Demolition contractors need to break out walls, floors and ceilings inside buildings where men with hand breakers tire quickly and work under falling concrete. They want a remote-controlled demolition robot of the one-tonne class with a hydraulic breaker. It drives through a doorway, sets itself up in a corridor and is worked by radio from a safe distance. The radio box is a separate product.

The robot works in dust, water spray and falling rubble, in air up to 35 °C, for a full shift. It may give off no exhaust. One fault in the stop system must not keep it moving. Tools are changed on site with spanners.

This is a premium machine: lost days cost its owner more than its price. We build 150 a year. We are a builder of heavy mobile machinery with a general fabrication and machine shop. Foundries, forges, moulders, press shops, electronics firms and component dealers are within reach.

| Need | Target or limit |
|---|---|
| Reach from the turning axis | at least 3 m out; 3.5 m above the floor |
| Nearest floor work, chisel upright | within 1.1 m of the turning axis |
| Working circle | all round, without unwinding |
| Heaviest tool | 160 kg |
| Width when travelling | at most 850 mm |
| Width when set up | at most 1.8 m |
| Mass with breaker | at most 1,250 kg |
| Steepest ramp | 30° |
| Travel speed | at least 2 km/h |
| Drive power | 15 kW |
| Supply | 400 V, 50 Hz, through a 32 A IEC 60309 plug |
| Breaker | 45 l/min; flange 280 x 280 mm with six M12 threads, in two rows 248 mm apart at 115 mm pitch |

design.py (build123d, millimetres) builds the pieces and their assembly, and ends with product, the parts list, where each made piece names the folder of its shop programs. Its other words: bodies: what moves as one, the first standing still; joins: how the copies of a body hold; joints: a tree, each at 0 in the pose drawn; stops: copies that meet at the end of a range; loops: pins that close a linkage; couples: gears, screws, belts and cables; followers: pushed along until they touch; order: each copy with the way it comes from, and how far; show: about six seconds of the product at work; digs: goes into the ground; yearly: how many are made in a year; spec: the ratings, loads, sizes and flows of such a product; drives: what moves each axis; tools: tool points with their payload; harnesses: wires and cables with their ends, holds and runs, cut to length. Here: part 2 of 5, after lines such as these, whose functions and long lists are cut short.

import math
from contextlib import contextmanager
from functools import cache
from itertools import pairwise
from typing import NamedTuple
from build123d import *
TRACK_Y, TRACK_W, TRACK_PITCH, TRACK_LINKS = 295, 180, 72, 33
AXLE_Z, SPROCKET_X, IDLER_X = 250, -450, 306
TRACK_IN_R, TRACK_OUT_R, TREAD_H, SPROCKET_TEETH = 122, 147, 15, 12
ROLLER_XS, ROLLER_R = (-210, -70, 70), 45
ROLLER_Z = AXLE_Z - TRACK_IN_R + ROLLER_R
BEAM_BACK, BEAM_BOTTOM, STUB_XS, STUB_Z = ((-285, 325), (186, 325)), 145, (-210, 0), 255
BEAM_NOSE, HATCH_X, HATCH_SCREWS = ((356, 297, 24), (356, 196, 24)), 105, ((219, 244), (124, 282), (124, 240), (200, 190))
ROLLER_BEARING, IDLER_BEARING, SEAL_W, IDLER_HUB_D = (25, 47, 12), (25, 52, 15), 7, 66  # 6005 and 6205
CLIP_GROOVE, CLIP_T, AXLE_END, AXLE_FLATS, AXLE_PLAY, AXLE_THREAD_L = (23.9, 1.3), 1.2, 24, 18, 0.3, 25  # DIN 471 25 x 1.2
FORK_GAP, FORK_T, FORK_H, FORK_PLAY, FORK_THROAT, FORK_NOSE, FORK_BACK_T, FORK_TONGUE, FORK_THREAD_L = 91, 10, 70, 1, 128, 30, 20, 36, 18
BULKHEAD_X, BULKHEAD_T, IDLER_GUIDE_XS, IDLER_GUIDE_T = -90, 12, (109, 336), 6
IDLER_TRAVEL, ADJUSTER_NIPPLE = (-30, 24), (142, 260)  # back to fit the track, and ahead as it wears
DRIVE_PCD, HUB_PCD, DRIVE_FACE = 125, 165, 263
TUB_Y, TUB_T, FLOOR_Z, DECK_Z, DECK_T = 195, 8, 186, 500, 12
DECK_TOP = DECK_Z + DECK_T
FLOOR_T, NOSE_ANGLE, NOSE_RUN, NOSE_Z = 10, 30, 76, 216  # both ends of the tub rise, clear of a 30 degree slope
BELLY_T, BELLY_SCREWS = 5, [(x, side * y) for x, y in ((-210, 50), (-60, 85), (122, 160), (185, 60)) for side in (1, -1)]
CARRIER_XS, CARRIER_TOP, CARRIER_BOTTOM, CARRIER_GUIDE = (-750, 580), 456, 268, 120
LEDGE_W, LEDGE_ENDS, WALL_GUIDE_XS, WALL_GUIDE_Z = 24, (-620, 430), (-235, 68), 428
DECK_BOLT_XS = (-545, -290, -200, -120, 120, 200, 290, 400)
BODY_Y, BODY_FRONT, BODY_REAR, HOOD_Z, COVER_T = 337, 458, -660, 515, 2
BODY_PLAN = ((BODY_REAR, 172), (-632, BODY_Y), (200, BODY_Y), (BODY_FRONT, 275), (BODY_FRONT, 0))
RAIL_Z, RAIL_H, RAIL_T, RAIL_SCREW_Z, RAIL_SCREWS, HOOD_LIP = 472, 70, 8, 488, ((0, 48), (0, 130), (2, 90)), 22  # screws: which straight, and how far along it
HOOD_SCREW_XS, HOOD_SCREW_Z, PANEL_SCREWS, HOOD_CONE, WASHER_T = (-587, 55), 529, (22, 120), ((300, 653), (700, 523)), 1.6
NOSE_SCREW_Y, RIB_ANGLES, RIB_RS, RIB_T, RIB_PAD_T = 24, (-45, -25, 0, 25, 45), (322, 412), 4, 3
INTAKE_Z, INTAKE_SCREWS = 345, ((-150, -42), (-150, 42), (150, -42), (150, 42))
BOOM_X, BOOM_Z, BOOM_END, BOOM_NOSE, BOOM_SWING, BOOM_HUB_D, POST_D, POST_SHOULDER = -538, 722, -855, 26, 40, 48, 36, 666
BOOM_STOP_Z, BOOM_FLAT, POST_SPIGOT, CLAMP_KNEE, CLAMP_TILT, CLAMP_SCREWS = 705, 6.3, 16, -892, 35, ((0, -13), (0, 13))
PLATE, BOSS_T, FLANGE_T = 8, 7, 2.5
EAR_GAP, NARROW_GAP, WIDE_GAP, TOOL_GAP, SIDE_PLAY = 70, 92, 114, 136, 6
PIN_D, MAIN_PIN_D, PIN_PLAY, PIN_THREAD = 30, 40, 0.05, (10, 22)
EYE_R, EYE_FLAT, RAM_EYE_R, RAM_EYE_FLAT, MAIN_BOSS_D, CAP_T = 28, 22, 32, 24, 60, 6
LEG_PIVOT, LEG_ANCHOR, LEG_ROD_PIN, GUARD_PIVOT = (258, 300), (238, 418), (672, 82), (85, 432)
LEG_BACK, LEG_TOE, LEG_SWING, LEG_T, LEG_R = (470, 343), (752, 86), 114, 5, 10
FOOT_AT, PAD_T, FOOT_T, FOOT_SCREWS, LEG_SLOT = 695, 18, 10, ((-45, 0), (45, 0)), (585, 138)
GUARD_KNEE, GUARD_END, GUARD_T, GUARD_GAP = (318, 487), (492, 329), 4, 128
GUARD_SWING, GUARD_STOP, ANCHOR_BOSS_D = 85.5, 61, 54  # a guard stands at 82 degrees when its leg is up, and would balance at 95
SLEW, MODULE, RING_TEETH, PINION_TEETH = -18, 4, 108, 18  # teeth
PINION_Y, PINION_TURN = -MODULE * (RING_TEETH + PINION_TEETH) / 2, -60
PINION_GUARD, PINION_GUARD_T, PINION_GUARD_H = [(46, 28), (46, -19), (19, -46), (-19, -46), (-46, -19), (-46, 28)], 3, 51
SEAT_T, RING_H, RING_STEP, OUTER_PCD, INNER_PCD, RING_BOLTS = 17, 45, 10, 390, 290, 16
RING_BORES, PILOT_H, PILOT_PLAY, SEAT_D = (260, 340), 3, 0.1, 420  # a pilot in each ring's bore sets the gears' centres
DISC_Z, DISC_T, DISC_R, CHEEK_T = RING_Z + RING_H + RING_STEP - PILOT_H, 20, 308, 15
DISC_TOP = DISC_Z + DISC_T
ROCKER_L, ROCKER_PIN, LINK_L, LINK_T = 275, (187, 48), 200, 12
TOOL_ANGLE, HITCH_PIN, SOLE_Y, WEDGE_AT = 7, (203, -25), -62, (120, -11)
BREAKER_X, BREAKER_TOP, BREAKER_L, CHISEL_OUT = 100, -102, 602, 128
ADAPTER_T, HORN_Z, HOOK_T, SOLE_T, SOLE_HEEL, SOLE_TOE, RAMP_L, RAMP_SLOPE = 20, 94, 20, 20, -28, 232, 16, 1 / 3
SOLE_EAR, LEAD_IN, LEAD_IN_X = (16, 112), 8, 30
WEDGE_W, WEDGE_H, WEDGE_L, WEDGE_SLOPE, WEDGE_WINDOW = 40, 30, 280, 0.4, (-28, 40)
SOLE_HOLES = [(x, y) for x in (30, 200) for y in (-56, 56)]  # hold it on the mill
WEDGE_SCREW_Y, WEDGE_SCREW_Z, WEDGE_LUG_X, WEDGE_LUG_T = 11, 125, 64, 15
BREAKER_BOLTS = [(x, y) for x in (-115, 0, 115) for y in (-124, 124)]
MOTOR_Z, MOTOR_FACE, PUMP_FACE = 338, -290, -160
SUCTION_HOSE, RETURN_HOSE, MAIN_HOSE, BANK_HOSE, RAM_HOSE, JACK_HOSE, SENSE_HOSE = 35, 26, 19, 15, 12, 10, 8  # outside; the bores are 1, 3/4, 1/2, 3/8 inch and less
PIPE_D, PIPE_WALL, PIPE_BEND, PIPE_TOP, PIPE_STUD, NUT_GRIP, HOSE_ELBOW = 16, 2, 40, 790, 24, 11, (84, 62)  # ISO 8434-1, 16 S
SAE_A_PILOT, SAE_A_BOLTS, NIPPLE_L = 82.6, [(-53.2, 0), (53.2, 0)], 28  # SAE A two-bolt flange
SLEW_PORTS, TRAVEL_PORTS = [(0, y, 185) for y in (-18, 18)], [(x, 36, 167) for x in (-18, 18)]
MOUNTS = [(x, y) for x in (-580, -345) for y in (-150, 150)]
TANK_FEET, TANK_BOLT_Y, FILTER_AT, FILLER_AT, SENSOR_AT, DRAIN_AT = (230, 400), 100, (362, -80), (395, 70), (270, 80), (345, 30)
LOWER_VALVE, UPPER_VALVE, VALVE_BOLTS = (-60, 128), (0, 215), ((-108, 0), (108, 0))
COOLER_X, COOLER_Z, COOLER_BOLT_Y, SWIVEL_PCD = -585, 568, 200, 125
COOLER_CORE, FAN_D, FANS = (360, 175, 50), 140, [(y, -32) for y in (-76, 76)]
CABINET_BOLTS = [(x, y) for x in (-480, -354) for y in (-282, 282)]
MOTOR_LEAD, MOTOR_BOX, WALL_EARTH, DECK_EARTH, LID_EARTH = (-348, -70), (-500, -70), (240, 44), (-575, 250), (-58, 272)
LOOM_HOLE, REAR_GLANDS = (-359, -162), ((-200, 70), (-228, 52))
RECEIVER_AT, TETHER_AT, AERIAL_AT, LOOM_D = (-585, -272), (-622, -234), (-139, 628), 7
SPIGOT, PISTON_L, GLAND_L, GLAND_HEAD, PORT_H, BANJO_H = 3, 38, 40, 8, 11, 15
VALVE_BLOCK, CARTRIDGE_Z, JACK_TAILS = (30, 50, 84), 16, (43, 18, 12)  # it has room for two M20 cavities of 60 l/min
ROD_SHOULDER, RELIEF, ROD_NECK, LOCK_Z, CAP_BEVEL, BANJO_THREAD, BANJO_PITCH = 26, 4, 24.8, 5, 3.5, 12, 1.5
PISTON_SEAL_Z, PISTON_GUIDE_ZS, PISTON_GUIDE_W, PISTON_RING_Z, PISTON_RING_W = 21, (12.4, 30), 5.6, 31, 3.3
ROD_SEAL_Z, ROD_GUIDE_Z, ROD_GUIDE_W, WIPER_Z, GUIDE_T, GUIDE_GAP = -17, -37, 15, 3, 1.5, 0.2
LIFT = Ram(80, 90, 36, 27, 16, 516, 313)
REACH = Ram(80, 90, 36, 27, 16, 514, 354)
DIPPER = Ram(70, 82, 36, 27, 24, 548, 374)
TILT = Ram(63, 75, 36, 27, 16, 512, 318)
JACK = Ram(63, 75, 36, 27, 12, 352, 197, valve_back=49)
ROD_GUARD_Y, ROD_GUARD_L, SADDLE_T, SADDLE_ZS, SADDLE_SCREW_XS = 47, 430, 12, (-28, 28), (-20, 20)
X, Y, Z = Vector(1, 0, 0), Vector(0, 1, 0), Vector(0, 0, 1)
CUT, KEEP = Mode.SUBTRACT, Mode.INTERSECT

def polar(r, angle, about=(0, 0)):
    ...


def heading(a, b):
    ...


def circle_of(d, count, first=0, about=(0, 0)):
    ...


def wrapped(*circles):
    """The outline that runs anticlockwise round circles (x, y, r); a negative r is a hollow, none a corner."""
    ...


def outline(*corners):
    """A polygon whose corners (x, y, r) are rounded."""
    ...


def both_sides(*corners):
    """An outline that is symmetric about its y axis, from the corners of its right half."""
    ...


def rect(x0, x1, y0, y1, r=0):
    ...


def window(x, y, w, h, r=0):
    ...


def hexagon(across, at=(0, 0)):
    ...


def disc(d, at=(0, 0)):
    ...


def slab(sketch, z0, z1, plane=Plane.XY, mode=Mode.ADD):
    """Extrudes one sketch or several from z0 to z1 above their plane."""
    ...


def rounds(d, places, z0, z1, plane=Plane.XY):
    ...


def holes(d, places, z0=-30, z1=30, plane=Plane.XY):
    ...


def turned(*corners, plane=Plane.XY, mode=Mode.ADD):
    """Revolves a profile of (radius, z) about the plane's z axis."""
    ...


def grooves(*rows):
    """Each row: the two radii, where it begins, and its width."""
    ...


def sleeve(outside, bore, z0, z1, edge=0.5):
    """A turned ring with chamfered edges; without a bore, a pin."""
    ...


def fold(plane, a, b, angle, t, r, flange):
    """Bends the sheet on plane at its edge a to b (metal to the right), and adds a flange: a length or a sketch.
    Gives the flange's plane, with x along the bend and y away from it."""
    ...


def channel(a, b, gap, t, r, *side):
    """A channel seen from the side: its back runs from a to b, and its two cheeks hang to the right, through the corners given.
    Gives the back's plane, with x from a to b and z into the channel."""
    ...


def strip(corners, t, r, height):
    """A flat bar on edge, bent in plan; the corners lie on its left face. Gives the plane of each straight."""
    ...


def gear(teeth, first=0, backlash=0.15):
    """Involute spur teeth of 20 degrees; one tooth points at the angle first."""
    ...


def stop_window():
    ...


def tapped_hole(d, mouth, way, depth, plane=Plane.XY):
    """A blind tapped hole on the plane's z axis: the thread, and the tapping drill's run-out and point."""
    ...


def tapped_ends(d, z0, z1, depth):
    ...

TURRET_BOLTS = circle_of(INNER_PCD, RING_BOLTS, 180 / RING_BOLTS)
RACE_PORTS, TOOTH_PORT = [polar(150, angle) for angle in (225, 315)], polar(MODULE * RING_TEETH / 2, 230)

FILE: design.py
# Hitch and breaker. The ramps at the sole's heel slide under the adapter's two hooks. Two screws draw a wedge, which lies across
# all four cheeks, toward the hooks. Its slope bears on the hitch, and so drives the sole down and home; it is too steep to jam.
# The nuts lock the screws, and push the wedge out when these are undone.

def wedge_depth(x):
    return WEDGE_H + x * WEDGE_SLOPE


def make_hitch_cheek():
    (back, front), foot = WEDGE_WINDOW, WEDGE_W / 2 + 2.5
    with BuildPart() as part:
        slab(wrapped((SOLE_HEEL + RAMP_L, SOLE_Y), (SOLE_TOE - 8, SOLE_Y), (*HITCH_PIN, 32), (0, 0, 38)), 0, LINK_T)
        holes(MAIN_PIN_D, [(0, 0)])
        holes(PIN_D, [HITCH_PIN])
        opening = outline((back, -wedge_depth(back), 1), (foot, -wedge_depth(foot)), (front, -wedge_depth(foot), 1), (front, 4, 3), (back, 4, 3))
        slab(Pos(*WEDGE_AT) * opening, 0, LINK_T, mode=CUT)
    return part.part


def sole_blank():
    ear_x, ear_y = SOLE_EAR
    right = [(SOLE_HEEL, -ear_y, 3), (ear_x, -ear_y, 6), (ear_x, 1 - HORN_Z, 4), (SOLE_TOE, 1 - HORN_Z, 8)]
    with BuildPart() as part:
        slab(outline(*right, *((x, -y, r) for x, y, r in right[::-1])), 0, SOLE_T)
        slab(window(110, 0, 170, 90, 20), 0, SOLE_T, mode=CUT)
    return part.part


def make_hitch_sole():
    """The chamfers along its sides find the way between the adapter's horns, and clear their welds."""
    tip = SOLE_T - LEAD_IN - 1
    with BuildPart() as part:
        add(sole_blank())
        holes(7, SOLE_HOLES)
        slab(outline((SOLE_HEEL, 0), (SOLE_HEEL + RAMP_L, 0), (SOLE_HEEL, RAMP_L * RAMP_SLOPE)), -SOLE_EAR[1], SOLE_EAR[1], Plane.XZ, CUT)
        for side in (1, -1):
            slab(Pos(side * HORN_Z, 0) * outline((0, tip), (SOLE_T - tip, SOLE_T), (tip - SOLE_T, SOLE_T)), LEAD_IN_X, SOLE_TOE, Plane.YZ, CUT)
            turned((0, tip), (SOLE_T - tip, SOLE_T), (0, SOLE_T), plane=Plane((LEAD_IN_X, side * HORN_Z, 0)), mode=CUT)
    return part.part


def make_adapter_plate():
    with BuildPart() as part:
        slab(rect(-186, 146, -140, 140, 18), 0, ADAPTER_T)
        slab(window(0, 0, 170, 110, 30), 0, ADAPTER_T, mode=CUT)
        holes(13.5, BREAKER_BOLTS)
    return part.part


def make_adapter_horn():
    foot = BREAKER_TOP + ADAPTER_T
    with BuildPart() as part:
        slab(outline((44, foot), (236, foot), (236, -52, 10), (182, -52, 10), (182, 16, 18), (58, 16, 14), (58, -52, 14)), 0, LINK_T)
        slab(Pos(*WEDGE_AT) * rect(*WEDGE_WINDOW, -wedge_depth(WEDGE_W / 2) - 2, 0, 2), 0, LINK_T, mode=CUT)
    return part.part


def make_adapter_hook():
    foot, throat, lip = BREAKER_TOP + ADAPTER_T, SOLE_HEEL - 8, SOLE_HEEL + RAMP_L
    with BuildPart() as part:
        slab(outline((-76, foot), (throat, foot), (throat, SOLE_Y - (lip - throat) * RAMP_SLOPE, 5), (lip, SOLE_Y), (lip, 62, 12), (-76, 40, 25)), 0, HOOK_T)
    return part.part


def make_wedge_lug():
    """x is the distance from the hitch's middle."""
    foot, screw = BREAKER_TOP + ADAPTER_T, WEDGE_AT[1] - WEDGE_SCREW_Y
    with BuildPart() as part:
        slab(outline((HORN_Z + LINK_T, foot), (WEDGE_L / 2, foot), (WEDGE_L / 2, screw + 22, 12), (HORN_Z + LINK_T, screw + 22)), -WEDGE_LUG_T / 2, WEDGE_LUG_T / 2)
        holes(13, [(WEDGE_SCREW_Z, screw)])
    return part.part


def make_hitch_wedge():
    half = WEDGE_W / 2
    with BuildPart() as part:
        slab(outline((-half, 0), (half, 0), *((x, wedge_depth(x)) for x in (half, -half))), -WEDGE_L / 2, WEDGE_L / 2, Plane.XZ)
        for y in (-WEDGE_SCREW_Z, WEDGE_SCREW_Z):
            tapped_hole(12, -half, 1, 28, Plane((0, y, WEDGE_SCREW_Y), z_dir=X))
    return part.part


def make_breaker():
    """One-piece body; z runs up to the flange's face, and the accumulator faces the machine."""
    rows = ((-26, 170, 160, 30), (-90, 150, 140, 36), (-250, 135, 126, 36), (-480, 108, 108, 30), (-505, 126, 122, 18), (-584, 126, 122, 18), (-BREAKER_L, 104, 104, 18))
    with BuildPart() as part:
        loft([Pos(0, 0, z) * window(0, 0, w, d, r) for z, w, d, r in rows], ruled=True)
        slab(window(0, 0, 280, 280, 18), -26, 0)
        back = Plane((0, 0, -150), (0, 1, 0), (-1, 0, 0))
        turned((0, 30), (72, 30), (84, 70), (84, 104), (80, 104), (80, 106), (84, 106), (84, 126, 6), (50, 128), (0, 134), plane=back)
        slab([hexagon(10, p) for p in circle_of(136, 8, 22.5)], 116, 140, back, CUT)
        slab(outline((-50, -200), (-120, -200), (-104, -272, 8), (-50, -290)), -40, 40, Plane.XZ)
        for y in (-22, 0, 22):
            slab(outline((-45, -270), (-75, -270), (-62, -500), (-45, -500)), y - 5, y + 5, Plane.XZ)  # wear ribs
        slab(both_sides((60, -500), (72, -200)), -2, 22, Plane.YZ)  # oil gallery
        slab(wrapped((-30, -150, 22), (10, -185, 24), (50, -150, 22)), -104, 104, Plane.XZ)
        for side in (1, -1):
            slab([hexagon(12, p) for p in ((-30, -150), (10, -185), (50, -150))], side * 98, side * 105, Plane.XZ, CUT)
            slab(hexagon(27, (10, -146)), side * 104, side * 140, Plane.XZ)  # G1/2 elbows
            rounds(24, [(10, -146)], side * 140, side * 172, Plane.XZ)
            rounds(22, [(10, side * 160)], -146, -95)
        rounds(30, [(-36, -555)], -64, 64, Plane.XZ)
        holes(50.1, [(0, 0)], -BREAKER_L, -BREAKER_L + 230)
        holes(60, [(0, 0)], -BREAKER_L + 130, -BREAKER_L + 180)
        holes(12, BREAKER_BOLTS)
    return part.part


def make_chisel():
    """50 mm shank, with the collar that the retainer catches."""
    with BuildPart() as part:
        turned((0, -CHISEL_OUT), (4, -CHISEL_OUT), (25, 70 - CHISEL_OUT), (25, 130), (29, 130), (29, 150), (25, 150), (25, 198), (0, 198))
    return part.part


# Cylinders: z runs from the foot pin toward the rod

def barrel(ram):
    r, out, z0, z1 = ram.bore / 2, ram.outside / 2, ram.floor - SPIGOT, ram.mouth
    with BuildPart() as part:
        turned((r, z0), (out - 1, z0), (out, z0 + 1), (out, z1 - 0.5), (out - 0.5, z1), (r + 2, z1), (r + 2, z1 - 20), (r + 0.5, z1 - 20), (r, z1 - 22))
        holes(6, [(0, z) for z in ram.ports], 0, out + 1, Plane.YZ)
        holes(20, [(0, z) for z in ram.ports], out - 1.8, out + 1, Plane.YZ)
    return part.part


def end_cap(ram):
    """The eye lies right across its back, and is welded all round with the grooves at its two sides filled."""
    top, out = RAM_EYE_FLAT + ram.cap, ram.outside / 2
    with BuildPart() as part:
        turned((0, RAM_EYE_FLAT), (out - 7, RAM_EYE_FLAT), (out, RAM_EYE_FLAT + 7), (out, top - CAP_BEVEL), (out - CAP_BEVEL, top), (ram.bore / 2 - 0.1, top),
               (ram.bore / 2 - 0.1, ram.floor - 0.5), (ram.bore / 2 - 0.6, ram.floor), (0, ram.floor))
    return part.part


def gland(ram):
    """Screws into the barrel's mouth at z = 0. It carries an O-ring, the rod's guide strip and seal, and the wiper in an open housing (ISO 6195)."""
    r, rod, out = ram.bore / 2, ram.rod / 2, ram.outside / 2
    with BuildPart() as part:
        turned((rod + GUIDE_GAP, -GLAND_L), (r - 4, -GLAND_L), (r - 4, -34), (r - 0.55, -34), (r - 0.05, -33), (r - 0.05, -17), (r + 0.8, -17), (r + 2, -15.8), (r + 2, -4),
               (r + 0.5, -4), (r + 0.5, 0), (out, 0), (out, GLAND_HEAD - 1), (out - 1, GLAND_HEAD), (rod + 1.5, GLAND_HEAD), (rod + 1.5, WIPER_Z), (rod + GUIDE_GAP, WIPER_Z))
        grooves((r - 2.4, r, -29, 4), (0, rod + GUIDE_T, ROD_GUIDE_Z, ROD_GUIDE_W), (0, rod + 4, ROD_SEAL_Z, 6), (0, rod + 3, WIPER_Z, 4))
        holes(5, circle_of(ram.outside - 12, 2, 90), GLAND_HEAD - 5, GLAND_HEAD)
    return part.part


def spanner_holes(ram):
    return circle_of((ram.bore + ram.thread) / 2 - 4, 2, 90)


def piston(ram):
    """A pin spanner draws it tight on the rod's shoulder, and a set screw locks it. An O-ring seals it on the rod."""
    r, thread, rod = ram.bore / 2, ram.thread / 2, ram.rod / 2
    land = r - GUIDE_GAP
    with BuildPart() as part:
        turned((thread, 0), (r - 4, 0), (r - 4, 10), (land - 0.5, 10), (land, 10.5), (land, PISTON_L - 0.5), (land - 0.5, PISTON_L),
               (rod + 0.03, PISTON_L), (rod + 0.03, ROD_SHOULDER), (thread, ROD_SHOULDER))
        grooves((r - 4, r, PISTON_SEAL_Z, 6), *((r - GUIDE_T, r, z, PISTON_GUIDE_W) for z in PISTON_GUIDE_ZS), (0, rod + 2, PISTON_RING_Z, PISTON_RING_W))
        holes(8, spanner_holes(ram), 0, 8)
        holes(6, [(0, LOCK_Z)], -r, 0, Plane.YZ)
    return part.part


def rod_length(ram):
    return ram.closed - ram.floor - RAM_EYE_FLAT


def piston_rod(ram):
    """It is friction-welded to its eye over the whole section,
    and the flash is trimmed. The eye is bored to length afterward, which makes up for the 2 mm that burn off."""
    r, thread, neck, end = ram.rod / 2, ram.thread / 2, ROD_NECK / 2, rod_length(ram)
    with BuildPart() as part:
        turned((0, 1), (neck, 1), (thread, 2.1), (thread, ROD_SHOULDER - RELIEF), (neck, ROD_SHOULDER - RELIEF, 1), (neck, ROD_SHOULDER, 1), (r - 0.7, ROD_SHOULDER),
               (r, ROD_SHOULDER + 2.5), (r, end), (0, end))
    return part.part


def ring(bore, outside, width):
    with BuildPart() as part:
        turned((bore / 2, 0), (outside / 2, 0), (outside / 2, width), (bore / 2, width))
    return part.part


def lip_seal(seat, face, width):
    """Sits on the diameter seat; its lip presses on the diameter face."""
    lip = math.copysign(0.7, face - seat)
    with BuildPart() as part:
        turned((seat / 2, 0.3), (face / 2 - 2 * lip, 0.3), (face / 2 + lip, width / 2), (face / 2 - 2 * lip, width - 0.3), (seat / 2, width - 0.3))
    return part.part


def piston_guide(ram):
    return ring(ram.bore - 2 * GUIDE_T, ram.bore - 0.06, PISTON_GUIDE_W - 0.1)


def gland_o_ring(ram):
    with BuildPart() as part:
        Torus(ram.bore / 2 - 1, 1.5)
    return part.part


def holding_valve(ram):
    """Twin load-holding valve, with its two cartridges screwed in from the side. Nothing but steel lies between it and the two ports; the hoses leave it toward the foot."""
    seat, pipe, (a, b), (x, z), (thick, wide, long) = ram.outside / 2 + PORT_H, 6 if ram is JACK else 8, ram.ports, ram.valve, VALVE_BLOCK
    high, low = seat + pipe / 2 + 0.2, ram.outside / 2 + pipe / 2 + 1.5
    # The jack's pipe dips to the barrel, and two more lie beside it, clear of the leg's boss.
    bends = [(high, a), (high, a + 12), (low, a + 32), (low, b - 32), (high, b - 12), (high, b)] if ram is JACK else [(high, a), (high, b)]
    path = Wire([Edge.make_line(p, q) if p[0] == q[0] else Edge.make_spline([p, q], [Z, Z]) for p, q in pairwise((out, 0, along) for out, along in bends)])
    with BuildPart() as part:
        slab(window(x, 0, thick, wide, 2), z - long / 2, z + long / 2)
        for cartridge in ((x, z - CARTRIDGE_Z), (x, z + CARTRIDGE_Z)):
            slab(hexagon(22, cartridge), -wide / 2 - 9, 0, Plane.XZ)
            rounds(16, [cartridge], -wide / 2 - 19, 0, Plane.XZ)
        rounds(22, [(0, port) for port in ram.ports], seat, seat + BANJO_H, Plane.YZ)
        sweep(Pos(high, 0, a) * disc(pipe), path)
        if ram is not JACK:
            slab(rect(-10, 10, z, b), seat, seat + BANJO_H, Plane.YZ)
        for *stub_at, mouth in ram.stubs:
            rounds(pipe, [stub_at], mouth, z)
            rounds(14, [stub_at], mouth, mouth + 20)
        holes(12.2, [(0, port) for port in ram.ports], 0, 100, Plane.YZ)
    return part.part


def make_lift_barrel():
    return barrel(LIFT)


def make_lift_rod():
    return piston_rod(LIFT)


def make_lift_valve():
    return holding_valve(LIFT)


def make_reach_barrel():
    return barrel(REACH)


def make_reach_rod():
    return piston_rod(REACH)


def make_reach_valve():
    return holding_valve(REACH)


def make_dipper_barrel():
    return barrel(DIPPER)


def make_dipper_rod():
    return piston_rod(DIPPER)


def make_dipper_valve():
    return holding_valve(DIPPER)


def make_tilt_barrel():
    return barrel(TILT)


def make_tilt_rod():
    return piston_rod(TILT)


def make_tilt_valve():
    return holding_valve(TILT)


def make_jack_barrel():
    return barrel(JACK)


def make_jack_cap():
    return end_cap(JACK)


def make_jack_rod():
    return piston_rod(JACK)


def make_jack_valve():
    return holding_valve(JACK)


def make_end_cap_80():
    return end_cap(REACH)


def make_gland_80():
    return gland(REACH)


def make_piston_80():
    return piston(REACH)


def make_piston_seal_80():
    return lip_seal(REACH.bore - 8, REACH.bore, 6)


def make_piston_guide_80():
    return piston_guide(REACH)


def make_gland_seal_80():
    return gland_o_ring(REACH)


def make_end_cap_70():
    return end_cap(DIPPER)


def make_gland_70():
    return gland(DIPPER)


def make_piston_70():
    return piston(DIPPER)


def make_piston_seal_70():
    return lip_seal(DIPPER.bore - 8, DIPPER.bore, 6)


def make_piston_guide_70():
    return piston_guide(DIPPER)


def make_gland_seal_70():
    return gland_o_ring(DIPPER)


def make_end_cap_63():
    return end_cap(TILT)


def make_gland_63():
    return gland(TILT)


def make_piston_63():
    return piston(TILT)


def make_piston_seal_63():
    return lip_seal(TILT.bore - 8, TILT.bore, 6)


def make_piston_guide_63():
    return piston_guide(TILT)


def make_gland_seal_63():
    return gland_o_ring(TILT)


def make_rod_seal_36():
    return lip_seal(LIFT.rod + 8, LIFT.rod, 6)


def make_wiper_36():
    return lip_seal(LIFT.rod + 6, LIFT.rod, 4)


def make_rod_guide_36():
    return ring(LIFT.rod + 0.06, LIFT.rod + 2 * GUIDE_T, ROD_GUIDE_W - 0.1)


def make_piston_ring_36():
    with BuildPart() as part:
        Torus((LIFT.rod - 1) / 2 + 1.25, 1.25)
    return part.part


def make_port_boss():
    with BuildPart() as part:
        turned((6, -1.8), (9.4, -1.8), (9.9, -1.3), (9.9, PORT_H), (6, PORT_H))
    return part.part


def make_banjo_bolt():
    with BuildPart() as part:
        slab(hexagon(17), 0, 6)
        rounds(12, [(0, 0)], -BANJO_H - BANJO_THREAD, 0)
        holes(6, [(0, 0)], -40, -6)
        holes(4, [(0, -BANJO_H / 2)], plane=Plane.YZ)
    return part.part


def make_guard_saddle():
    """Two of them stand on a rod's eye and carry its guard"""
    with BuildPart() as part:
        slab(rect(SADDLE_SCREW_XS[0] - 7, SADDLE_SCREW_XS[1] + 7, 25, ROD_GUARD_Y), -SADDLE_T / 2, SADDLE_T / 2)
        holes(2 * RAM_EYE_R, [(0, 0)])
        for x in SADDLE_SCREW_XS:
            turned((0, 0), (3, 0), (3, 11), (2.5, 11), (2.5, 14), (0, 15.5), plane=Plane((x, ROD_GUARD_Y, 0), z_dir=(0, -1, 0)), mode=CUT)
    return part.part


def make_rod_guard():
    """The rod's pin is at x = 0, and the guard runs back from it toward -x."""
    top, end = ROD_GUARD_Y + 3, SADDLE_SCREW_XS[1] + 9
    with BuildPart() as part:
        back = channel((-ROD_GUARD_L, top), (end, top), 84, 3, 4, (end, RAM_EYE_R + 3, 4), (-ROD_GUARD_L, 28, 6))
        holes(6.6, [(ROD_GUARD_L + x, z) for x in SADDLE_SCREW_XS for z in SADDLE_ZS], -1, 4, back)
    return part.part


# Chassis: a welded tub between two leg carriers, under a bolted deck

CARRIER_HALF = NARROW_GAP / 2 + PLATE
TUB_X0, TUB_X1 = CARRIER_XS[0] + CARRIER_HALF, CARRIER_XS[1] - CARRIER_HALF
LOWER_VALVE_BOLTS = [(LOWER_VALVE[0] + x, side * LOWER_VALVE[1]) for x, _ in VALVE_BOLTS for side in (1, -1)]
TANK_BOLTS = [(x, side * TANK_BOLT_Y) for x in TANK_FEET for side in (1, -1)]

DECK_BOLTS = [(x, side * (TUB_Y + LEDGE_W / 2)) for x in DECK_BOLT_XS for side in (1, -1)]
SILL_Z, LEG_ROOM = CARRIER_TOP - 6, 10


def make_tub_side():
    keel = NOSE_Z - NOSE_RUN * math.tan(math.radians(NOSE_ANGLE))
    with BuildPart() as part:
        slab(outline((TUB_X0, NOSE_Z), (TUB_X0 + NOSE_RUN, keel), (TUB_X1 - NOSE_RUN, keel), (TUB_X1, NOSE_Z), (TUB_X1, 370), (TUB_X1 - LEG_ROOM, 380),
                     (TUB_X1 - LEG_ROOM, DECK_Z - 34), (444, DECK_Z - 34), (444, DECK_Z), (-644, DECK_Z), (-644, SILL_Z), (TUB_X0 + LEG_ROOM, SILL_Z),
                     (TUB_X0 + LEG_ROOM, 380), (TUB_X0, 370)), 0, TUB_T)
        holes(90.4, [(SPROCKET_X, AXLE_Z)])
        holes(11, circle_of(DRIVE_PCD, 6, 0, (SPROCKET_X, AXLE_Z)))
    return part.part


def belly_opening(lap):
    """Under the pump, the swivel and the tank's ports: their hoses are made off and changed through it"""
    half = [(175 + lap, 150 + lap, 12), (70 - lap, 150 + lap, 12), (70 - lap, 75 + lap, 12), (-200 - lap, 75 + lap, 12)]
    return outline(*half, *((x, -y, r) for x, y, r in half[::-1]))


def make_tub_floor():
    r, half, tilt = 15, TUB_Y - TUB_T, math.radians(NOSE_ANGLE)
    x0, x1 = TUB_X0 + NOSE_RUN + 6, TUB_X1 - NOSE_RUN - 6
    with BuildPart() as part:
        slab(rect(x0, x1, -half, half), -FLOOR_T, 0)
        for a, b in (((x1, half), (x1, -half)), ((x0, -half), (x0, half))):
            fold(Plane.XY.offset(-FLOOR_T), a, b, NOSE_ANGLE, FLOOR_T, r, (TUB_X1 - x1 - (r + FLOOR_T) * math.sin(tilt)) / math.cos(tilt))
        slab(belly_opening(0), -FLOOR_T, 0, mode=CUT)
        holes(8, MOUNTS + LOWER_VALVE_BOLTS + BELLY_SCREWS)
        holes(11, TANK_BOLTS)
        holes(48, [DRAIN_AT])
    return part.part


def make_belly_hatch():
    with BuildPart() as part:
        slab(belly_opening(20), -BELLY_T, 0)
        holes(9, BELLY_SCREWS)
    return part.part


def make_deck_ledge():
    with BuildPart() as part:
        slab(rect(*LEDGE_ENDS, -LEDGE_W / 2, LEDGE_W / 2), -20, 0)
        holes(12, [(x, 0) for x in DECK_BOLT_XS])
    return part.part


def make_rear_sill():
    with BuildPart() as part:
        slab(rect(TUB_X0 + LEG_ROOM, -649, -TUB_Y, TUB_Y), 0, 4)
    return part.part


def make_front_sill():
    with BuildPart() as part:
        slab(rect(445, TUB_X1 - LEG_ROOM, -TUB_Y, TUB_Y), 0, 4)
    return part.part


def carrier_plate(*belly):
    """Both plates of a leg carrier share their ears; the inner one goes on down to close the tub."""
    right = [*belly, (*LEG_PIVOT, 38), (*LEG_ANCHOR, 38), (150, CARRIER_TOP)]
    slab(wrapped(*right, *((-c[0], *c[1:]) for c in right[::-1])), 0, PLATE)
    for d, (x, y) in ((2 * EYE_R + 0.2, LEG_PIVOT), (ANCHOR_BOSS_D + 0.2, LEG_ANCHOR), (8, GUARD_PIVOT)):
        holes(d, [(x, y), (-x, y)])


def make_carrier_outer_plate():
    with BuildPart() as part:
        carrier_plate((150, CARRIER_BOTTOM))
        slab(window(0, INTAKE_Z, 280, 90, 16), 0, PLATE, mode=CUT)
        holes(8, [(x, INTAKE_Z + y) for x, y in INTAKE_SCREWS])
    return part.part


def make_carrier_inner_plate():
    with BuildPart() as part:
        carrier_plate((TUB_Y + 6, NOSE_Z), (TUB_Y + 6, 245))
        slab(window(0, 345, 368, 100, 24), 0, PLATE, mode=CUT)
    return part.part


def make_carrier_top():
    """The ends of its notches stop the guards' hinges."""
    with BuildPart() as part:
        slab(both_sides((GUARD_STOP, -NARROW_GAP / 2), (GUARD_STOP, -34), (100, -34, 5), (100, 34, 5), (GUARD_STOP, 34), (GUARD_STOP, NARROW_GAP / 2)), 0, 6)
    return part.part


def make_carrier_bottom():
    with BuildPart() as part:
        slab(window(0, 0, 430, NARROW_GAP), 0, 6)
    return part.part


def inside_plan(inset):
    """The body's plan, so far inside the hood; the rear wing lies behind the rear panel."""
    lines = [(polar(inset + (1, 0, 6.5, 0)[k], heading(a, b) - 90, a), heading(a, b)) for k, (a, b) in enumerate(zip(BODY_PLAN, BODY_PLAN[1:]))]
    corners = [polar(math.dist(p, q) * math.sin(math.radians(v - heading(p, q))) / math.sin(math.radians(v - u)), u, p) for (p, u), (q, v) in zip(lines, lines[1:])]
    return [lines[0][0], *corners, (BODY_FRONT - inset, 0.5)]


def make_deck():
    """The cooler hangs through the notch at its rear."""
    edge, notch = inside_plan(COVER_T + RAIL_T), COOLER_CORE[0] / 2 + 3
    way = heading(*edge[:2])
    half = [(BOOM_X - 20, 40, 6), (-520, 40, 6), (-520, notch, 6), polar((notch - edge[0][1]) / math.sin(math.radians(way)), way, edge[0]), *((*c, 13) for c in edge[1:4])]
    with BuildPart() as part:
        slab(outline(*half, *((c[0], -c[1], *c[2:]) for c in half[::-1])), 0, DECK_T)
        holes(13.5, DECK_BOLTS)
        holes(POST_SPIGOT, [(BOOM_X, 0)])
        holes(13.5, SEAT_HOLES + circle_of(OUTER_PCD, RING_BOLTS))  # under the ring seat, for the mill's screws and the tap
        slab([disc(100.5), window(0, 0, 170, 62, 10), window(0, 0, 56, 170, 10), window(*LOOM_HOLE, 54, 54, 12)], 0, DECK_T, mode=CUT)
        holes(130, [FILTER_AT])
        holes(64, [FILLER_AT])
        holes(56, [MOTOR_LEAD])
        holes(16.5, [TETHER_AT])
        holes(6, [DECK_EARTH, *RECEIVER_BOLTS])
        holes(8, circle_of(SWIVEL_PCD, 4, 45) + [(COOLER_X, side * COOLER_BOLT_Y) for side in (1, -1)] + CABINET_BOLTS)
    return part.part


def rail_screws(side):
    """They close the tapped holes that take guards and shields."""
    corners = inside_plan(COVER_T)
    ways = [heading(a, b) for a, b in pairwise(corners)]
    spots = [(*polar(along, ways[k], corners[k]), ways[k] + 90) for k, along in RAIL_SCREWS]
    return [Pos(x, side * y, RAIL_SCREW_Z - RAIL_Z) * Rot(0, 0, side * way) * Rot(0, 90, 0) for x, y, way in spots]


def deck_rail(side):
    """The dark band under the hood, which is screwed to it."""
    corners = inside_plan(COVER_T if side > 0 else COVER_T + RAIL_T)
    with BuildPart() as part:
        wing = strip([(x, side * y) for x, y in corners], RAIL_T, 12, RAIL_H)[0]
        for at in rail_screws(side):
            holes(8, [(0, 0)], -RAIL_T - 1, 1, Plane(at))
        holes(8, [(RAIL_Z + RAIL_H - HOOD_SCREW_Z, s) for s in PANEL_SCREWS], -1, RAIL_T + 1, wing)
        holes(8, [(x, HOOD_SCREW_Z - RAIL_Z) for x in HOOD_SCREW_XS], -side * 320, -side * 340, Plane.XZ)
        holes(8, [(side * NOSE_SCREW_Y, HOOD_SCREW_Z - RAIL_Z)], BODY_FRONT - 15, BODY_FRONT, Plane.YZ)
        if side > 0:
            slab(Pos(0, -RAIL_Z) * stop_window(), -320, -340, Plane.XZ, CUT)
    return part.part


def make_deck_rail_left():
    return deck_rail(1)


def make_deck_rail_right():
    return deck_rail(-1)


SEAT_BORE, SEAT_HOLES = 300, circle_of(320, 6)  # the holes hold it on the mill


def make_ring_seat():
    """Its face and pilot are milled when it is on the deck."""
    pilot = RING_BORES[1] / 2
    with BuildPart() as part:
        turned((SEAT_BORE / 2, 0), (SEAT_D / 2, 0), (SEAT_D / 2, SEAT_T), (pilot, SEAT_T), (pilot, SEAT_T + PILOT_H), (SEAT_BORE / 2, SEAT_T + PILOT_H))
        holes(7, SEAT_HOLES)
        holes(12, circle_of(OUTER_PCD, RING_BOLTS))
    return part.part


# Legs

def shallow_channel(a, b):
    """The back of a box that is too deep for the brake; its cheeks are welded on and ground flush"""
    with BuildPart() as part:
        channel(a, b, WIDE_GAP, LEG_T, LEG_R, *seam(a, b)[::-1])
    return part.part


def seam(a, b):
    return [polar(28, heading(a, b) - 90, p) for p in (a, b)]


def make_leg_back():
    return shallow_channel(LEG_BACK, LEG_TOE)


def make_leg_cheek():
    """The hooked slot leaves a tongue for a lashing strap."""
    sole, slot = PAD_T + FOOT_T, Pos(*LEG_SLOT) * Rot(0, 0, heading(LEG_BACK, LEG_TOE))
    with BuildPart() as part:
        slab(outline(*seam(LEG_BACK, LEG_TOE), (728, 60), (728, sole), (622, sole), (206, 275, 34), (243, 340, 34), (444, 314)), 0, LEG_T)
        slab(slot * wrapped((0, 0, 13), (16, -10, 3), (0, 0, -7), (36, 10, 3)), 0, LEG_T, mode=CUT)
        holes(PIN_D, [LEG_PIVOT, LEG_ROD_PIN])
    return part.part


def make_leg_belly():
    """The window clears the jack's banjo when the leg is up."""
    with BuildPart() as part:
        plate = strip([(319, 214), (611, 40.5)], LEG_T, LEG_R, WIDE_GAP)[0]
        slab(window(WIDE_GAP / 2, 280, 32, 66, 12), -1, LEG_T + 1, plate, CUT)
    return part.part


def make_foot():
    with BuildPart() as part:
        slab(window(0, 0, 160, 144, 14), 0, FOOT_T)
        holes(8, FOOT_SCREWS)
    return part.part


def make_foot_pad():
    with BuildPart() as part:
        slab(window(0, 0, 152, 136, 14), 0, PAD_T)
        holes(9, FOOT_SCREWS)
        holes(20, FOOT_SCREWS, 0, 11)
    return part.part


def make_leg_guard():
    """Hinged on the carrier, it lies on the leg's back and rides up with it."""
    half = GUARD_GAP / 2 - 10
    with BuildPart() as part:
        back = channel(GUARD_KNEE, GUARD_END, GUARD_GAP, GUARD_T, 5, (472, 307, 4), (400, 296, 20), (296, 322, 12), (268, 440, 25), (204, 468, 8),
                       *(polar(0.5, -90, guard_underside(along)) for along in (106, 6)))
        slab(rect(-6, 0, -half, half), 0, GUARD_T, back)
        fold(back, (-6, -half), (-6, half), 32, GUARD_T, 5, outline((0, 0), (2 * half, 0), (2 * half + 14, 5), (2 * half + 14, 108, 4), (-14, 108, 4), (-14, 5)))
        for side in (1, -1):
            slab(outline((392, 346, 2), (408, 330, 2), (452, 326, 2), (428, 347, 2)), side * GUARD_GAP / 2, side * (GUARD_GAP / 2 + GUARD_T), mode=CUT)
    return part.part


def guard_underside(along):
    """A point under the guard's flat top, so far from its knee."""
    way = heading(GUARD_END, GUARD_KNEE)
    centre = polar(GUARD_T + 5, way + 90, polar(6, way, GUARD_KNEE))
    return polar(along, way + 32, polar(5, way - 58, centre))


def make_guard_hinge():
    with BuildPart() as part:
        slab(wrapped((*GUARD_PIVOT, 14), (215, 474), guard_underside(70), guard_underside(104)), 0, 6)
        holes(8.5, [GUARD_PIVOT])
    return part.part


# Undercarriage: seen from the side, with z across the track

def make_beam_back():
    return shallow_channel(*BEAM_BACK)


def make_beam_cheek():
    """The window lets the grease gun at the adjuster, wherever the idler stands."""
    x, z = ADJUSTER_NIPPLE
    with BuildPart() as part:
        slab(outline(seam(*BEAM_BACK)[0], *BEAM_NOSE, (170, BEAM_BOTTOM, 30), (BEAM_BACK[0][0], BEAM_BOTTOM, 12)), 0, LEG_T)
        holes(12.5, [(roller, ROLLER_Z) for roller in ROLLER_XS])
        slab(rect(x + IDLER_TRAVEL[0] - 4, x + IDLER_TRAVEL[1] + 10, z - 11, z + 11, 8), 0, LEG_T, mode=CUT)
        holes(5, HATCH_SCREWS)
    return part.part


def make_beam_stub():
    length = TRACK_Y - WIDE_GAP / 2 - LEG_T - TUB_Y
    with BuildPart() as part:
        slab(window(0, 0, 120, 80, 12), 0, length)
        slab(window(0, 0, 108, 68, 6), 0, length, mode=CUT)
    return part.part


def make_beam_bulkhead():
    with BuildPart() as part:
        slab(rect(-WIDE_GAP / 2, WIDE_GAP / 2, -28, 58), -BULKHEAD_T, 0)
        holes(13.5, [(0, 0)])
    return part.part


def make_idler_guide():
    """One above the fork and one below: they carry it, tie the two cheeks together, and flange them beside the wheel"""
    (x0, x1), half = IDLER_GUIDE_XS, WIDE_GAP / 2
    right = [(x0, -half), (x1, -half), (x1, -22, 6), (IDLER_X + IDLER_TRAVEL[0] - TRACK_IN_R, -22, 10)]
    with BuildPart() as part:
        slab(outline(*right, *((c[0], -c[1], *c[2:]) for c in right[::-1])), 0, IDLER_GUIDE_T)
    return part.part


def make_beam_hatch():
    with BuildPart() as part:
        slab(outline((HATCH_X, BEAM_NOSE[0][1], 10), *BEAM_NOSE, (225, 160, 30), (HATCH_X, 205, 20)), 0, 3)
        holes(5.8, HATCH_SCREWS)
    return part.part


FORK_BACK, FORK_SCREW_X = FORK_THROAT + FORK_BACK_T, -FORK_THROAT - FORK_BACK_T / 2
ADJUSTER_L, AXLE_SHOULDER = IDLER_X - FORK_BACK - BULKHEAD_X, FORK_GAP / 2 - AXLE_PLAY


def make_track_adjuster():
    """The recoil spring stands on the bulkhead. The grease cylinder ahead of it has a fill valve on each side."""
    valve = Plane((0, ADJUSTER_NIPPLE[1] - AXLE_Z, ADJUSTER_NIPPLE[0] - BULKHEAD_X), z_dir=X)
    with BuildPart() as part:
        turned((0, 0), (28, 0), (28, 150), (15, 150), (15, 150 - IDLER_TRAVEL[0]), (22, 150 - IDLER_TRAVEL[0]), (22, ADJUSTER_L), (0, ADJUSTER_L))
        grooves(*((16, 28, z, 4) for z in range(16, 136, 16)))
        slab(hexagon(11), -26, 26, valve)
        rounds(6.5, [(0, 0)], -34, 34, valve)
        holes(12, [(0, 0)], 0, 22)
        holes(10, [(0, 0)], ADJUSTER_L - 14, ADJUSTER_L)
    return part.part


def sunk_hole(d, depth, plane):
    """For an ISO 10642 screw whose head is flush with the plane."""
    turned((0, 0), (1.12 * d, 0), (0.55 * d, -0.57 * d), (0.55 * d, -depth), (0, -depth), plane=plane, mode=CUT)


def make_idler_fork_arm():
    """Slides between the beam's guides, and the track holds the axle home in its jaw.
    Its tongue is screwed into a notch of the back, which pushes on the shoulders"""
    half, tongue, jaw = FORK_H / 2, FORK_TONGUE / 2 - 0.2, AXLE_FLATS / 2
    lower = [(-FORK_BACK - 5, -tongue, 6), (-FORK_THROAT, -tongue), (-FORK_THROAT, -half, 3), (FORK_NOSE, -half, 8)]
    with BuildPart() as part:
        slab(outline(*lower, *((c[0], -c[1], *c[2:]) for c in lower[::-1])), 0, FORK_T)
        slab([disc(AXLE_END) & rect(-AXLE_END, 0, -jaw, jaw), rect(0, FORK_NOSE, -jaw, jaw)], 0, FORK_T, mode=CUT)
        slab(outline((FORK_NOSE - 6, -jaw), (FORK_NOSE, -jaw - 3), (FORK_NOSE, jaw + 3), (FORK_NOSE - 6, jaw)), 0, FORK_T, mode=CUT)  # lead-in
        sunk_hole(10, FORK_T, Plane((FORK_SCREW_X, 0, FORK_T)))
    return part.part


def make_idler_fork_back():
    with BuildPart() as part:
        slab(window(0, 0, FORK_H - 2, FORK_GAP + 2 * FORK_T, 3), -FORK_BACK, -FORK_THROAT, Plane.YZ)
        sunk_hole(10, FORK_BACK_T, Plane.YZ.offset(-FORK_THROAT))
        for side in (1, -1):
            slab(window(0, side * (FORK_GAP + FORK_T) / 2, FORK_TONGUE, FORK_T), -FORK_BACK, -FORK_THROAT, Plane.YZ, CUT)
            tapped_hole(10, side * FORK_GAP / 2, -side, FORK_THREAD_L, Plane((FORK_SCREW_X, 0, 0)))
    return part.part


def make_idler_wheel():
    with BuildPart() as part:
        rounds(2 * TRACK_IN_R, [(0, 0)], -12.5, 12.5)
        holes(IDLER_HUB_D + 0.2, [(0, 0)])
        holes(36, circle_of(156, 6))
    return part.part


ROLLER_HALF, IDLER_HALF = (WIDE_GAP - SIDE_PLAY) / 2, (NARROW_GAP - SIDE_PLAY) / 2


def bearing_shoulder(half, bearing):
    return half - SEAL_W - 2 - bearing[2]


def bearing_seats(half, bearing):
    """Each end of a hub takes a sealed ball bearing and, outside it, a lip seal against the grit"""
    seat, shoulder = bearing[1] / 2 - 0.01, bearing_shoulder(half, bearing)
    upper = [(seat - 3, shoulder), (seat, shoulder), (seat, half - 0.5), (seat + 0.5, half), (0, half)]
    turned(*((r, -z) for r, z in upper[::-1]), *upper, mode=CUT)


def wheel_axle(half, bearing, *end):
    """A circlip outside each bearing takes the wheel's side thrust"""
    seat, shoulder, (groove, width) = bearing[0] / 2 - 0.005, bearing_shoulder(half, bearing), CLIP_GROOVE
    upper = [(PIN_D / 2, shoulder), (seat, shoulder), (seat, end[0][1] - 1), *end, (0, end[-1][1])]
    turned(*((r, -z) for r, z in upper[::-1]), *upper)
    grooves(*((groove / 2, PIN_D / 2, z, width) for z in (shoulder + bearing[2], -shoulder - bearing[2] - width)))


def make_wheel_axle():
    with BuildPart() as part:
        wheel_axle(ROLLER_HALF, ROLLER_BEARING, (AXLE_END / 2, WIDE_GAP / 2))
        tapped_ends(12, -WIDE_GAP / 2, WIDE_GAP / 2, AXLE_THREAD_L)
    return part.part


def make_idler_axle():
    """The flats at its ends lie in the jaws of the fork"""
    r, tip, flat = AXLE_END / 2, FORK_GAP / 2 + FORK_T - 0.5, (AXLE_FLATS - AXLE_PLAY) / 2
    with BuildPart() as part:
        wheel_axle(IDLER_HALF, IDLER_BEARING, (r, IDLER_HALF + 1), (r, tip - 0.5), (r - 0.5, tip))
        for z in (AXLE_SHOULDER, -AXLE_SHOULDER - FORK_T):
            slab([window(0, side * (flat + 5), PIN_D, 10) for side in (1, -1)], z, z + FORK_T, mode=CUT)
    return part.part


def make_idler_hub():
    with BuildPart() as part:
        sleeve(IDLER_HUB_D, 0, -IDLER_HALF, IDLER_HALF, 0.8)
        bearing_seats(IDLER_HALF, IDLER_BEARING)
    return part.part


def make_track_roller():
    with BuildPart() as part:
        sleeve(2 * ROLLER_R, 0, -ROLLER_HALF, ROLLER_HALF, 0.8)
        turned((28, -32), (ROLLER_R, -32), (ROLLER_R, 32), (28, 32), mode=CUT)
        bearing_seats(ROLLER_HALF, ROLLER_BEARING)
    return part.part


def make_sprocket():
    with BuildPart() as part:
        rounds(2 * TRACK_IN_R, [(0, 0)], -10, 10)
        tooth = outline((115, -16), (143, -10, 5), (143, 10, 5), (115, 16))
        slab([Rot(0, 0, k * 360 / SPROCKET_TEETH) * tooth for k in range(SPROCKET_TEETH)], -10, 10)
        holes(140.4, [(0, 0)])
        holes(11, circle_of(HUB_PCD, 8))
    return part.part


def track_links():
    """The place of each link on the track's inner face, from the top of the sprocket forward and round; y points outward."""
    span, arc, places = IDLER_X - SPROCKET_X, TRACK_PITCH * SPROCKET_TEETH / 2, []
    for k in range(TRACK_LINKS):
        lower, s = divmod(k * TRACK_PITCH, span + arc)
        x = IDLER_X - min(s, span) if lower else SPROCKET_X + min(s, span)
        places.append(Pos(x, AXLE_Z) * Rot(0, 0, -180 * (lower + max(s - span, 0) / arc)) * Pos(0, TRACK_IN_R))
    return places


def make_rubber_track():
    thick, half = TRACK_OUT_R - TRACK_IN_R, TRACK_W / 2
    tread = both_sides((21, thick - 4), (14, thick + TREAD_H))
    guide = both_sides((18, 4), (8, -16))
    with BuildPart() as part:
        slab(wrapped((SPROCKET_X, AXLE_Z, TRACK_OUT_R), (IDLER_X, AXLE_Z, TRACK_OUT_R)), -half, half)
        slab(wrapped((SPROCKET_X, AXLE_Z, TRACK_IN_R), (IDLER_X, AXLE_Z, TRACK_IN_R)), -half, half, mode=CUT)
        for side in (1, -1):
            slab([at * tread for at in track_links()], side * 18, side * half)
            slab([at * guide for at in track_links()], side * 16, side * 30)
        slab([at * rect(-19, 19, -5, thick + 1) for at in track_links()], -13, 13, mode=CUT)
    return part.part


def make_travel_motor():
    """z runs outward from the machine's middle; the ports look up inside the tub."""
    with BuildPart() as part:
        turned((0, 150), (45, 150), (45, TUB_Y), (74, TUB_Y), (74, TUB_Y + 18), (56, TUB_Y + 18), (56, DRIVE_FACE), (35, DRIVE_FACE), (35, 300), (45, 300), (45, 320), (0, 320))
        slab(rect(-50, 50, 36, 50), 150, 184, mode=CUT)
        holes(10, circle_of(DRIVE_PCD, 6), TUB_Y, TUB_Y + 18)
    return part.part


def make_travel_hub():
    seat, z0 = TRACK_Y - 10, DRIVE_FACE + 0.1
    with BuildPart() as part:
        turned((35.05, z0), (75, z0), (75, seat - 16), (94, seat - 16), (94, seat), (70, seat), (70, 362), (66, 368), (0, 368),
               (0, 320.1), (45.05, 320.1), (45.05, 299.9), (35.05, 299.9))
        holes(10, circle_of(HUB_PCD, 8), seat - 16, seat)
        slab([hexagon(8, p) for p in circle_of(96, 2, 60)], 362, 368, mode=CUT)
        slab(window(0, 0, 56, 30, 3), 368, 369)
    return part.part


# Slew

def make_slew_ring_outer():
    with BuildPart() as part:
        slab(gear(RING_TEETH, SLEW + PINION_TURN - 90), 0, RING_H)
        turned((0, 0), (170.05, 0), (170.05, 19), (178.05, 27), (170.05, 35), (170.05, RING_H), (0, RING_H), mode=CUT)
        holes(13.5, circle_of(OUTER_PCD, RING_BOLTS), 0, RING_H)
        holes(20, circle_of(OUTER_PCD, RING_BOLTS), RING_H - 15, RING_H)
    return part.part


def make_slew_ring_inner():
    top = RING_H + RING_STEP
    with BuildPart() as part:
        turned((130, RING_STEP), (170, RING_STEP), (170, 19.05), (177.95, 27), (170, 34.95), (170, top), (130, top))
        holes(12, TURRET_BOLTS, top - 24, top)
        holes(6, RACE_PORTS, top - 10, top)
    return part.part


def make_slew_motor():
    """SAE A flange on z = 0. Its taper roller bearings carry the overhung pinion's 11 kN."""
    with BuildPart() as part:
        slab(wrapped((-53.2, 0, 14), (0, 0, 48), (53.2, 0, 14), (0, 0, 48)), 0, 16)
        rounds(82.54, [(0, 0)], -8, 70)
        turned((0, -8), (22.05, -8), (22.05, 29.9), (28, 29.9), (28, 40.1), (0, 40.1), mode=CUT)
        slab(window(0, 0, 92, 104, 18), 70, 185)
        holes(13.5, SAE_A_BOLTS, 0, 16)
        for at in SLEW_PORTS:
            nipple(at, Z, RAM_HOSE)
        nipple(*SLEW_DRAIN)
    return part.part


def make_slew_motor_shaft():
    """32 mm, with a DIN 6885 key."""
    with BuildPart() as part:
        turned((0, -64), (15.49, -64), (15.99, -63.5), (15.99, -26), (22, -26), (22, 30), (27, 30), (27, 40), (0, 40))
        slab(rect(12, 19, -4.99, 4.99), -62, -28)
        holes(10, [(0, 0)], -64, -44)
    return part.part


def make_pinion_guard():
    """Hangs under the turret disc, round the pinion"""
    with BuildPart() as part:
        strip(PINION_GUARD, PINION_GUARD_T, 6, PINION_GUARD_H)
    return part.part


def make_pinion_guard_floor():
    with BuildPart() as part:
        slab(outline(*PINION_GUARD), -PINION_GUARD_T, 0)
        holes(46, [(0, 0)])
    return part.part


def make_slew_pinion():
    with BuildPart() as part:
        slab(gear(PINION_TEETH, 0), 0, 39)
        holes(32, [(0, 0)], 0, 39)
        slab(rect(0, 19.3, -5, 5), 0, 39, mode=CUT)  # DIN 6885 keyway
    return part.part


# Power unit, tank and valves

def nipple(at, way, d):
    """A port's adapter with the hose's ferrule, or with a stud for a union nut; the hose or pipe begins at its end."""
    plane, outside = Plane(at, z_dir=way), d + 2 if d else PIPE_STUD
    slab(hexagon(outside + 1), -2, 8, plane)
    rounds(outside, [(0, 0)], -8, NIPPLE_L, plane)


def mouth_of(at, way, d=None):
    return Plane(Vector(at) + way.normalized() * NIPPLE_L, z_dir=way).location


def make_electric_motor():
    """Frame 132; the flange's face is on x = 0."""
    fins = [polar(r, k * 15 + a) for k in range(24) for r, a in ((112, -2), (128, -1), (128, 1), (112, 2))]
    feet, box = [(x - MOTOR_FACE, y) for x, y in MOUNTS], (MOTOR_BOX[0] - MOTOR_FACE, MOTOR_BOX[1])
    with BuildPart() as part:
        turned((0, -385), (95, -385), (110, -357), (130, -345), (130, -305), (112, -305), (112, -16), (125, -16), (125, 0), (90, 0), (90, 4), (0, 4), plane=Plane.YZ)
        slab(outline(*fins), -300, -24, Plane.YZ)
        turned((0, -280.1), (60.5, -280.1), (60.5, -59.9), (20.05, -59.9), (20.05, 4), (0, 4), plane=Plane.YZ, mode=CUT)
        slab([window(x, 0, 44, 336, 8) for x, _ in feet[::2]], -132, -120)
        slab([window(x, 0, 44, 150) for x, _ in feet[::2]], -120, -70)
        slab(window(*box, 76, 76, 10), 60, 132)
        holes(9, feet, -140, -119)
        holes(12, circle_of(215, 4, 45), -20, 0, Plane.YZ)
    return part.part


def make_motor_rotor():
    """The 38 mm shaft has a DIN 6885 key."""
    with BuildPart() as part:
        turned((0, -280), (60, -280), (60, -60), (20, -60), (20, 4), (18.99, 4), (18.99, 80), (0, 80), plane=Plane.YZ)
        slab(rect(-4.99, 4.99, 14, 22), 35, 78, Plane.YZ)
    return part.part


def make_motor_mount():
    with BuildPart() as part:
        turned((0, -8), (4, -8), (4, 0), (20, 0), (20, 20), (4, 20), (4, 10), (0, 10))
    return part.part


def make_bell_housing():
    length = PUMP_FACE - MOTOR_FACE
    with BuildPart() as part:
        turned((90.02, 0), (125, 0), (125, 14), (94, 14), (68, length), (41.3, length), (41.3, length - 16), (60, length - 16), (86, 6), (90.02, 6), plane=Plane.YZ)
        holes(13.5, circle_of(215, 4, 45), 0, 14, Plane.YZ)
        holes(10, SAE_A_BOLTS, length - 17, length, Plane.YZ)  # SAE A
    return part.part


def make_jaw_coupling():
    with BuildPart() as part:
        turned((19, 35), (40, 35), (40, 76), (38, 76), (38, 88), (40, 88), (40, 98), (28, 98), (28, 120), (9.53, 120), (9.53, 82), (19, 82), plane=Plane.YZ)
        slab(rect(-5, 5, 0, 22.3), 35, 82, Plane.YZ, CUT)
        slab(rect(-2.4, 2.4, 0, 11.8), 82, 120, Plane.YZ, CUT)
        holes(8, [(55, 0)], 20, 41)
    return part.part


def make_piston_pump():
    with BuildPart() as part:
        rounds(82.54, [(0, 0)], -8, 62, Plane.YZ)
        slab(wrapped((-53.2, 0, 13), (0, 0, 48), (53.2, 0, 13), (0, 0, 48)), 0, 14, Plane.YZ)
        slab(window(0, 0, 112, 120, 14), 62, 180, Plane.YZ)
        slab(window(0, 50, 200, 32, 6), 160, 184, Plane.YZ)
        turned((0, -8), (9.57, -8), (9.57, 19.9), (20.5, 19.9), (20.5, 50.1), (0, 50.1), plane=Plane.YZ, mode=CUT)
        holes(11, SAE_A_BOLTS, 0, 14, Plane.YZ)
        slab(window(85, 0, 42, 46, 8), -120, -60)  # suction elbow
        for at, way, d in PUMP_PORTS.values():
            nipple(at, way, d)
    return part.part


def make_pump_shaft():
    """3/4 inch, with its key."""
    with BuildPart() as part:
        turned((0, -40), (9.52, -40), (9.52, 20), (20, 20), (20, 50), (0, 50), plane=Plane.YZ)
        slab(rect(-2.38, 2.38, 6, 11.6), -38, -12, Plane.YZ)
    return part.part


# Each port: its place, its way out and its hose; one without a hose has a stud for a union nut
PUMP_PORTS = {"suction": ((105, 0, -98), X, SUCTION_HOSE), "turret": ((180, 16, -40), X, MAIN_HOSE), "drain": ((184, -60, 50), X, JACK_HOSE),
              "sense": ((184, 84, 50), X, SENSE_HOSE), 1: ((160, 84, 50), -X, BANK_HOSE), -1: ((160, -84, 50), -X, BANK_HOSE)}
SWIVEL_PORTS = {"pressure": ((48, 16, 472), X, None), "sense": ((48, -18, 472), X, SENSE_HOSE), "return": ((-48, 12, 482), -X, RETURN_HOSE),
                "drain": ((18, -46, 452), -Y, SENSE_HOSE), **{side: ((-10, side * 52, 482), Vector(0, side, -0.7), BANK_HOSE) for side in (1, -1)}}
COOLER_PORTS = {side: ((25, side * 150, 482 - COOLER_Z), X, RETURN_HOSE) for side in (1, -1)}
ROTOR_FACE, ROTOR_PORTS, ELBOW_PORT = NARROW_GAP / 2 - 0.5, [(-26, 648), (26, 648)], ((0, 4, 42), Y, None)
VALVE_TOP, VALVE_SECTIONS, VALVE_PORT_Y, VALVE_FEED = 75, (-42, 0, 42), 18, 80
BANK_PORTS = {"feed": ((-VALVE_FEED, 0, VALVE_TOP), Z, None), **{side: ((VALVE_FEED, side * VALVE_PORT_Y, VALVE_TOP), Z, None) for side in (1, -1)}}
LARGE_PORTS = {side: ((VALVE_SECTIONS[-1], side * VALVE_PORT_Y, VALVE_TOP), Z, None) for side in (1, -1)}
SENSE_PORTS = {side: ((98, side * 22, 24), X, SENSE_HOSE) for side in (1, -1)}
ROTOR_SENSE, ROTOR_DRAIN, SLEW_DRAIN = ((42, -16, 640), X, SENSE_HOSE), ((-42, 0, 618), -X, SENSE_HOSE), ((-46, 0, 130), -X, SENSE_HOSE)


def make_valve_bank():
    """One feed, two tank and two load-sense ports, and two to each section; those without a hose keep their caps."""
    with BuildPart() as part:
        slab(window(0, 0, 236, 40, 6), 0, 8)
        slab(window(0, 0, 196, 70, 4), 0, VALVE_TOP)
        slab([window(x, 34, 36, 44, 6) for x in VALVE_SECTIONS], -54, 54, Plane.XZ)
        holes(9, VALVE_BOLTS)
        for main in BANK_PORTS.values():
            nipple(*main)
        for side in (1, -1):
            nipple(*SENSE_PORTS[side])
            for x in VALVE_SECTIONS:
                nipple((x, side * VALVE_PORT_Y, VALVE_TOP), Z, None if x > 0 else RAM_HOSE)
    return part.part

def make_swivel_stator():
    with BuildPart() as part:
        turned((0, 440), (50, 440), (50, DECK_TOP), (75, DECK_TOP), (75, DECK_TOP + 12), (50, DECK_TOP + 12), (50, DISC_Z - 6),
               (30.05, DISC_Z - 6), (30.05, 550.1), (38, 550.1), (38, 539.9), (0, 539.9))
        holes(9, circle_of(SWIVEL_PCD, 4, 45), DECK_TOP, DECK_TOP + 12)
        for at, way, d in SWIVEL_PORTS.values():
            nipple(at, way, d)
    return part.part


def make_swivel_rotor():
    """Its flats stand in the turret disc's window, which takes it round."""
    with BuildPart() as part:
        turned((0, 540), (37, 540), (37, 550), (30, 550), (30, 590), (0, 590))
        slab(window(0, 0, 84, 2 * ROTOR_FACE, 4), 586, 668)
        nipple(*ROTOR_SENSE)
        nipple(*ROTOR_DRAIN)
        for side in (1, -1):
            holes(20, ROTOR_PORTS, side * (ROTOR_FACE - 14), side * ROTOR_FACE, Plane.XZ)
    return part.part


def make_elbow_adapter():
    """The long pattern: its lock nut stands out of the turret's cheek for the spanner."""
    with BuildPart() as part:
        rounds(20, [(0, 0)], -12, 30)
        rounds(26, [(0, 0)], 28, 55)
        slab(hexagon(27), 0, 28)
        nipple(*ELBOW_PORT)
    return part.part


def pipe_ends(kind, side=1):
    """On the turret: the mouths of the swivel's elbow and of the valve bank's port."""
    (x, z), (bank_x, bank_y, bank_z), (_, up, out) = ROTOR_PORTS[kind == "Return"], BANK_PORTS[-1 if kind == "Return" else "feed"][0], ELBOW_PORT[0]
    return (x, side * (ROTOR_FACE + out), z + up + NIPPLE_L), (UPPER_VALVE[0] + bank_x, side * (UPPER_VALVE[1] + bank_y), DISC_TOP + bank_z + NIPPLE_L)


def pipe_shape(kind):
    """The span, and the heights of the two legs."""
    a, b = pipe_ends(kind)
    return math.dist(a[:2], b[:2]), PIPE_TOP - a[2], PIPE_TOP - b[2]


def turret_pipe(kind):
    """The ports stand too close for a hose to turn between them"""
    span, rise, fall = pipe_shape(kind)
    with BuildPart() as part:
        with BuildLine(Plane.XZ) as path:
            FilletPolyline((0, 0), (0, rise), (span, rise), (span, rise - fall), radius=PIPE_BEND)
        with BuildSketch():
            Circle(PIPE_D / 2)
            Circle(PIPE_D / 2 - PIPE_WALL, mode=CUT)
        sweep(path=path.line)
    return part.part


def make_feed_pipe():
    return turret_pipe("Feed")


def make_return_pipe():
    return turret_pipe("Return")
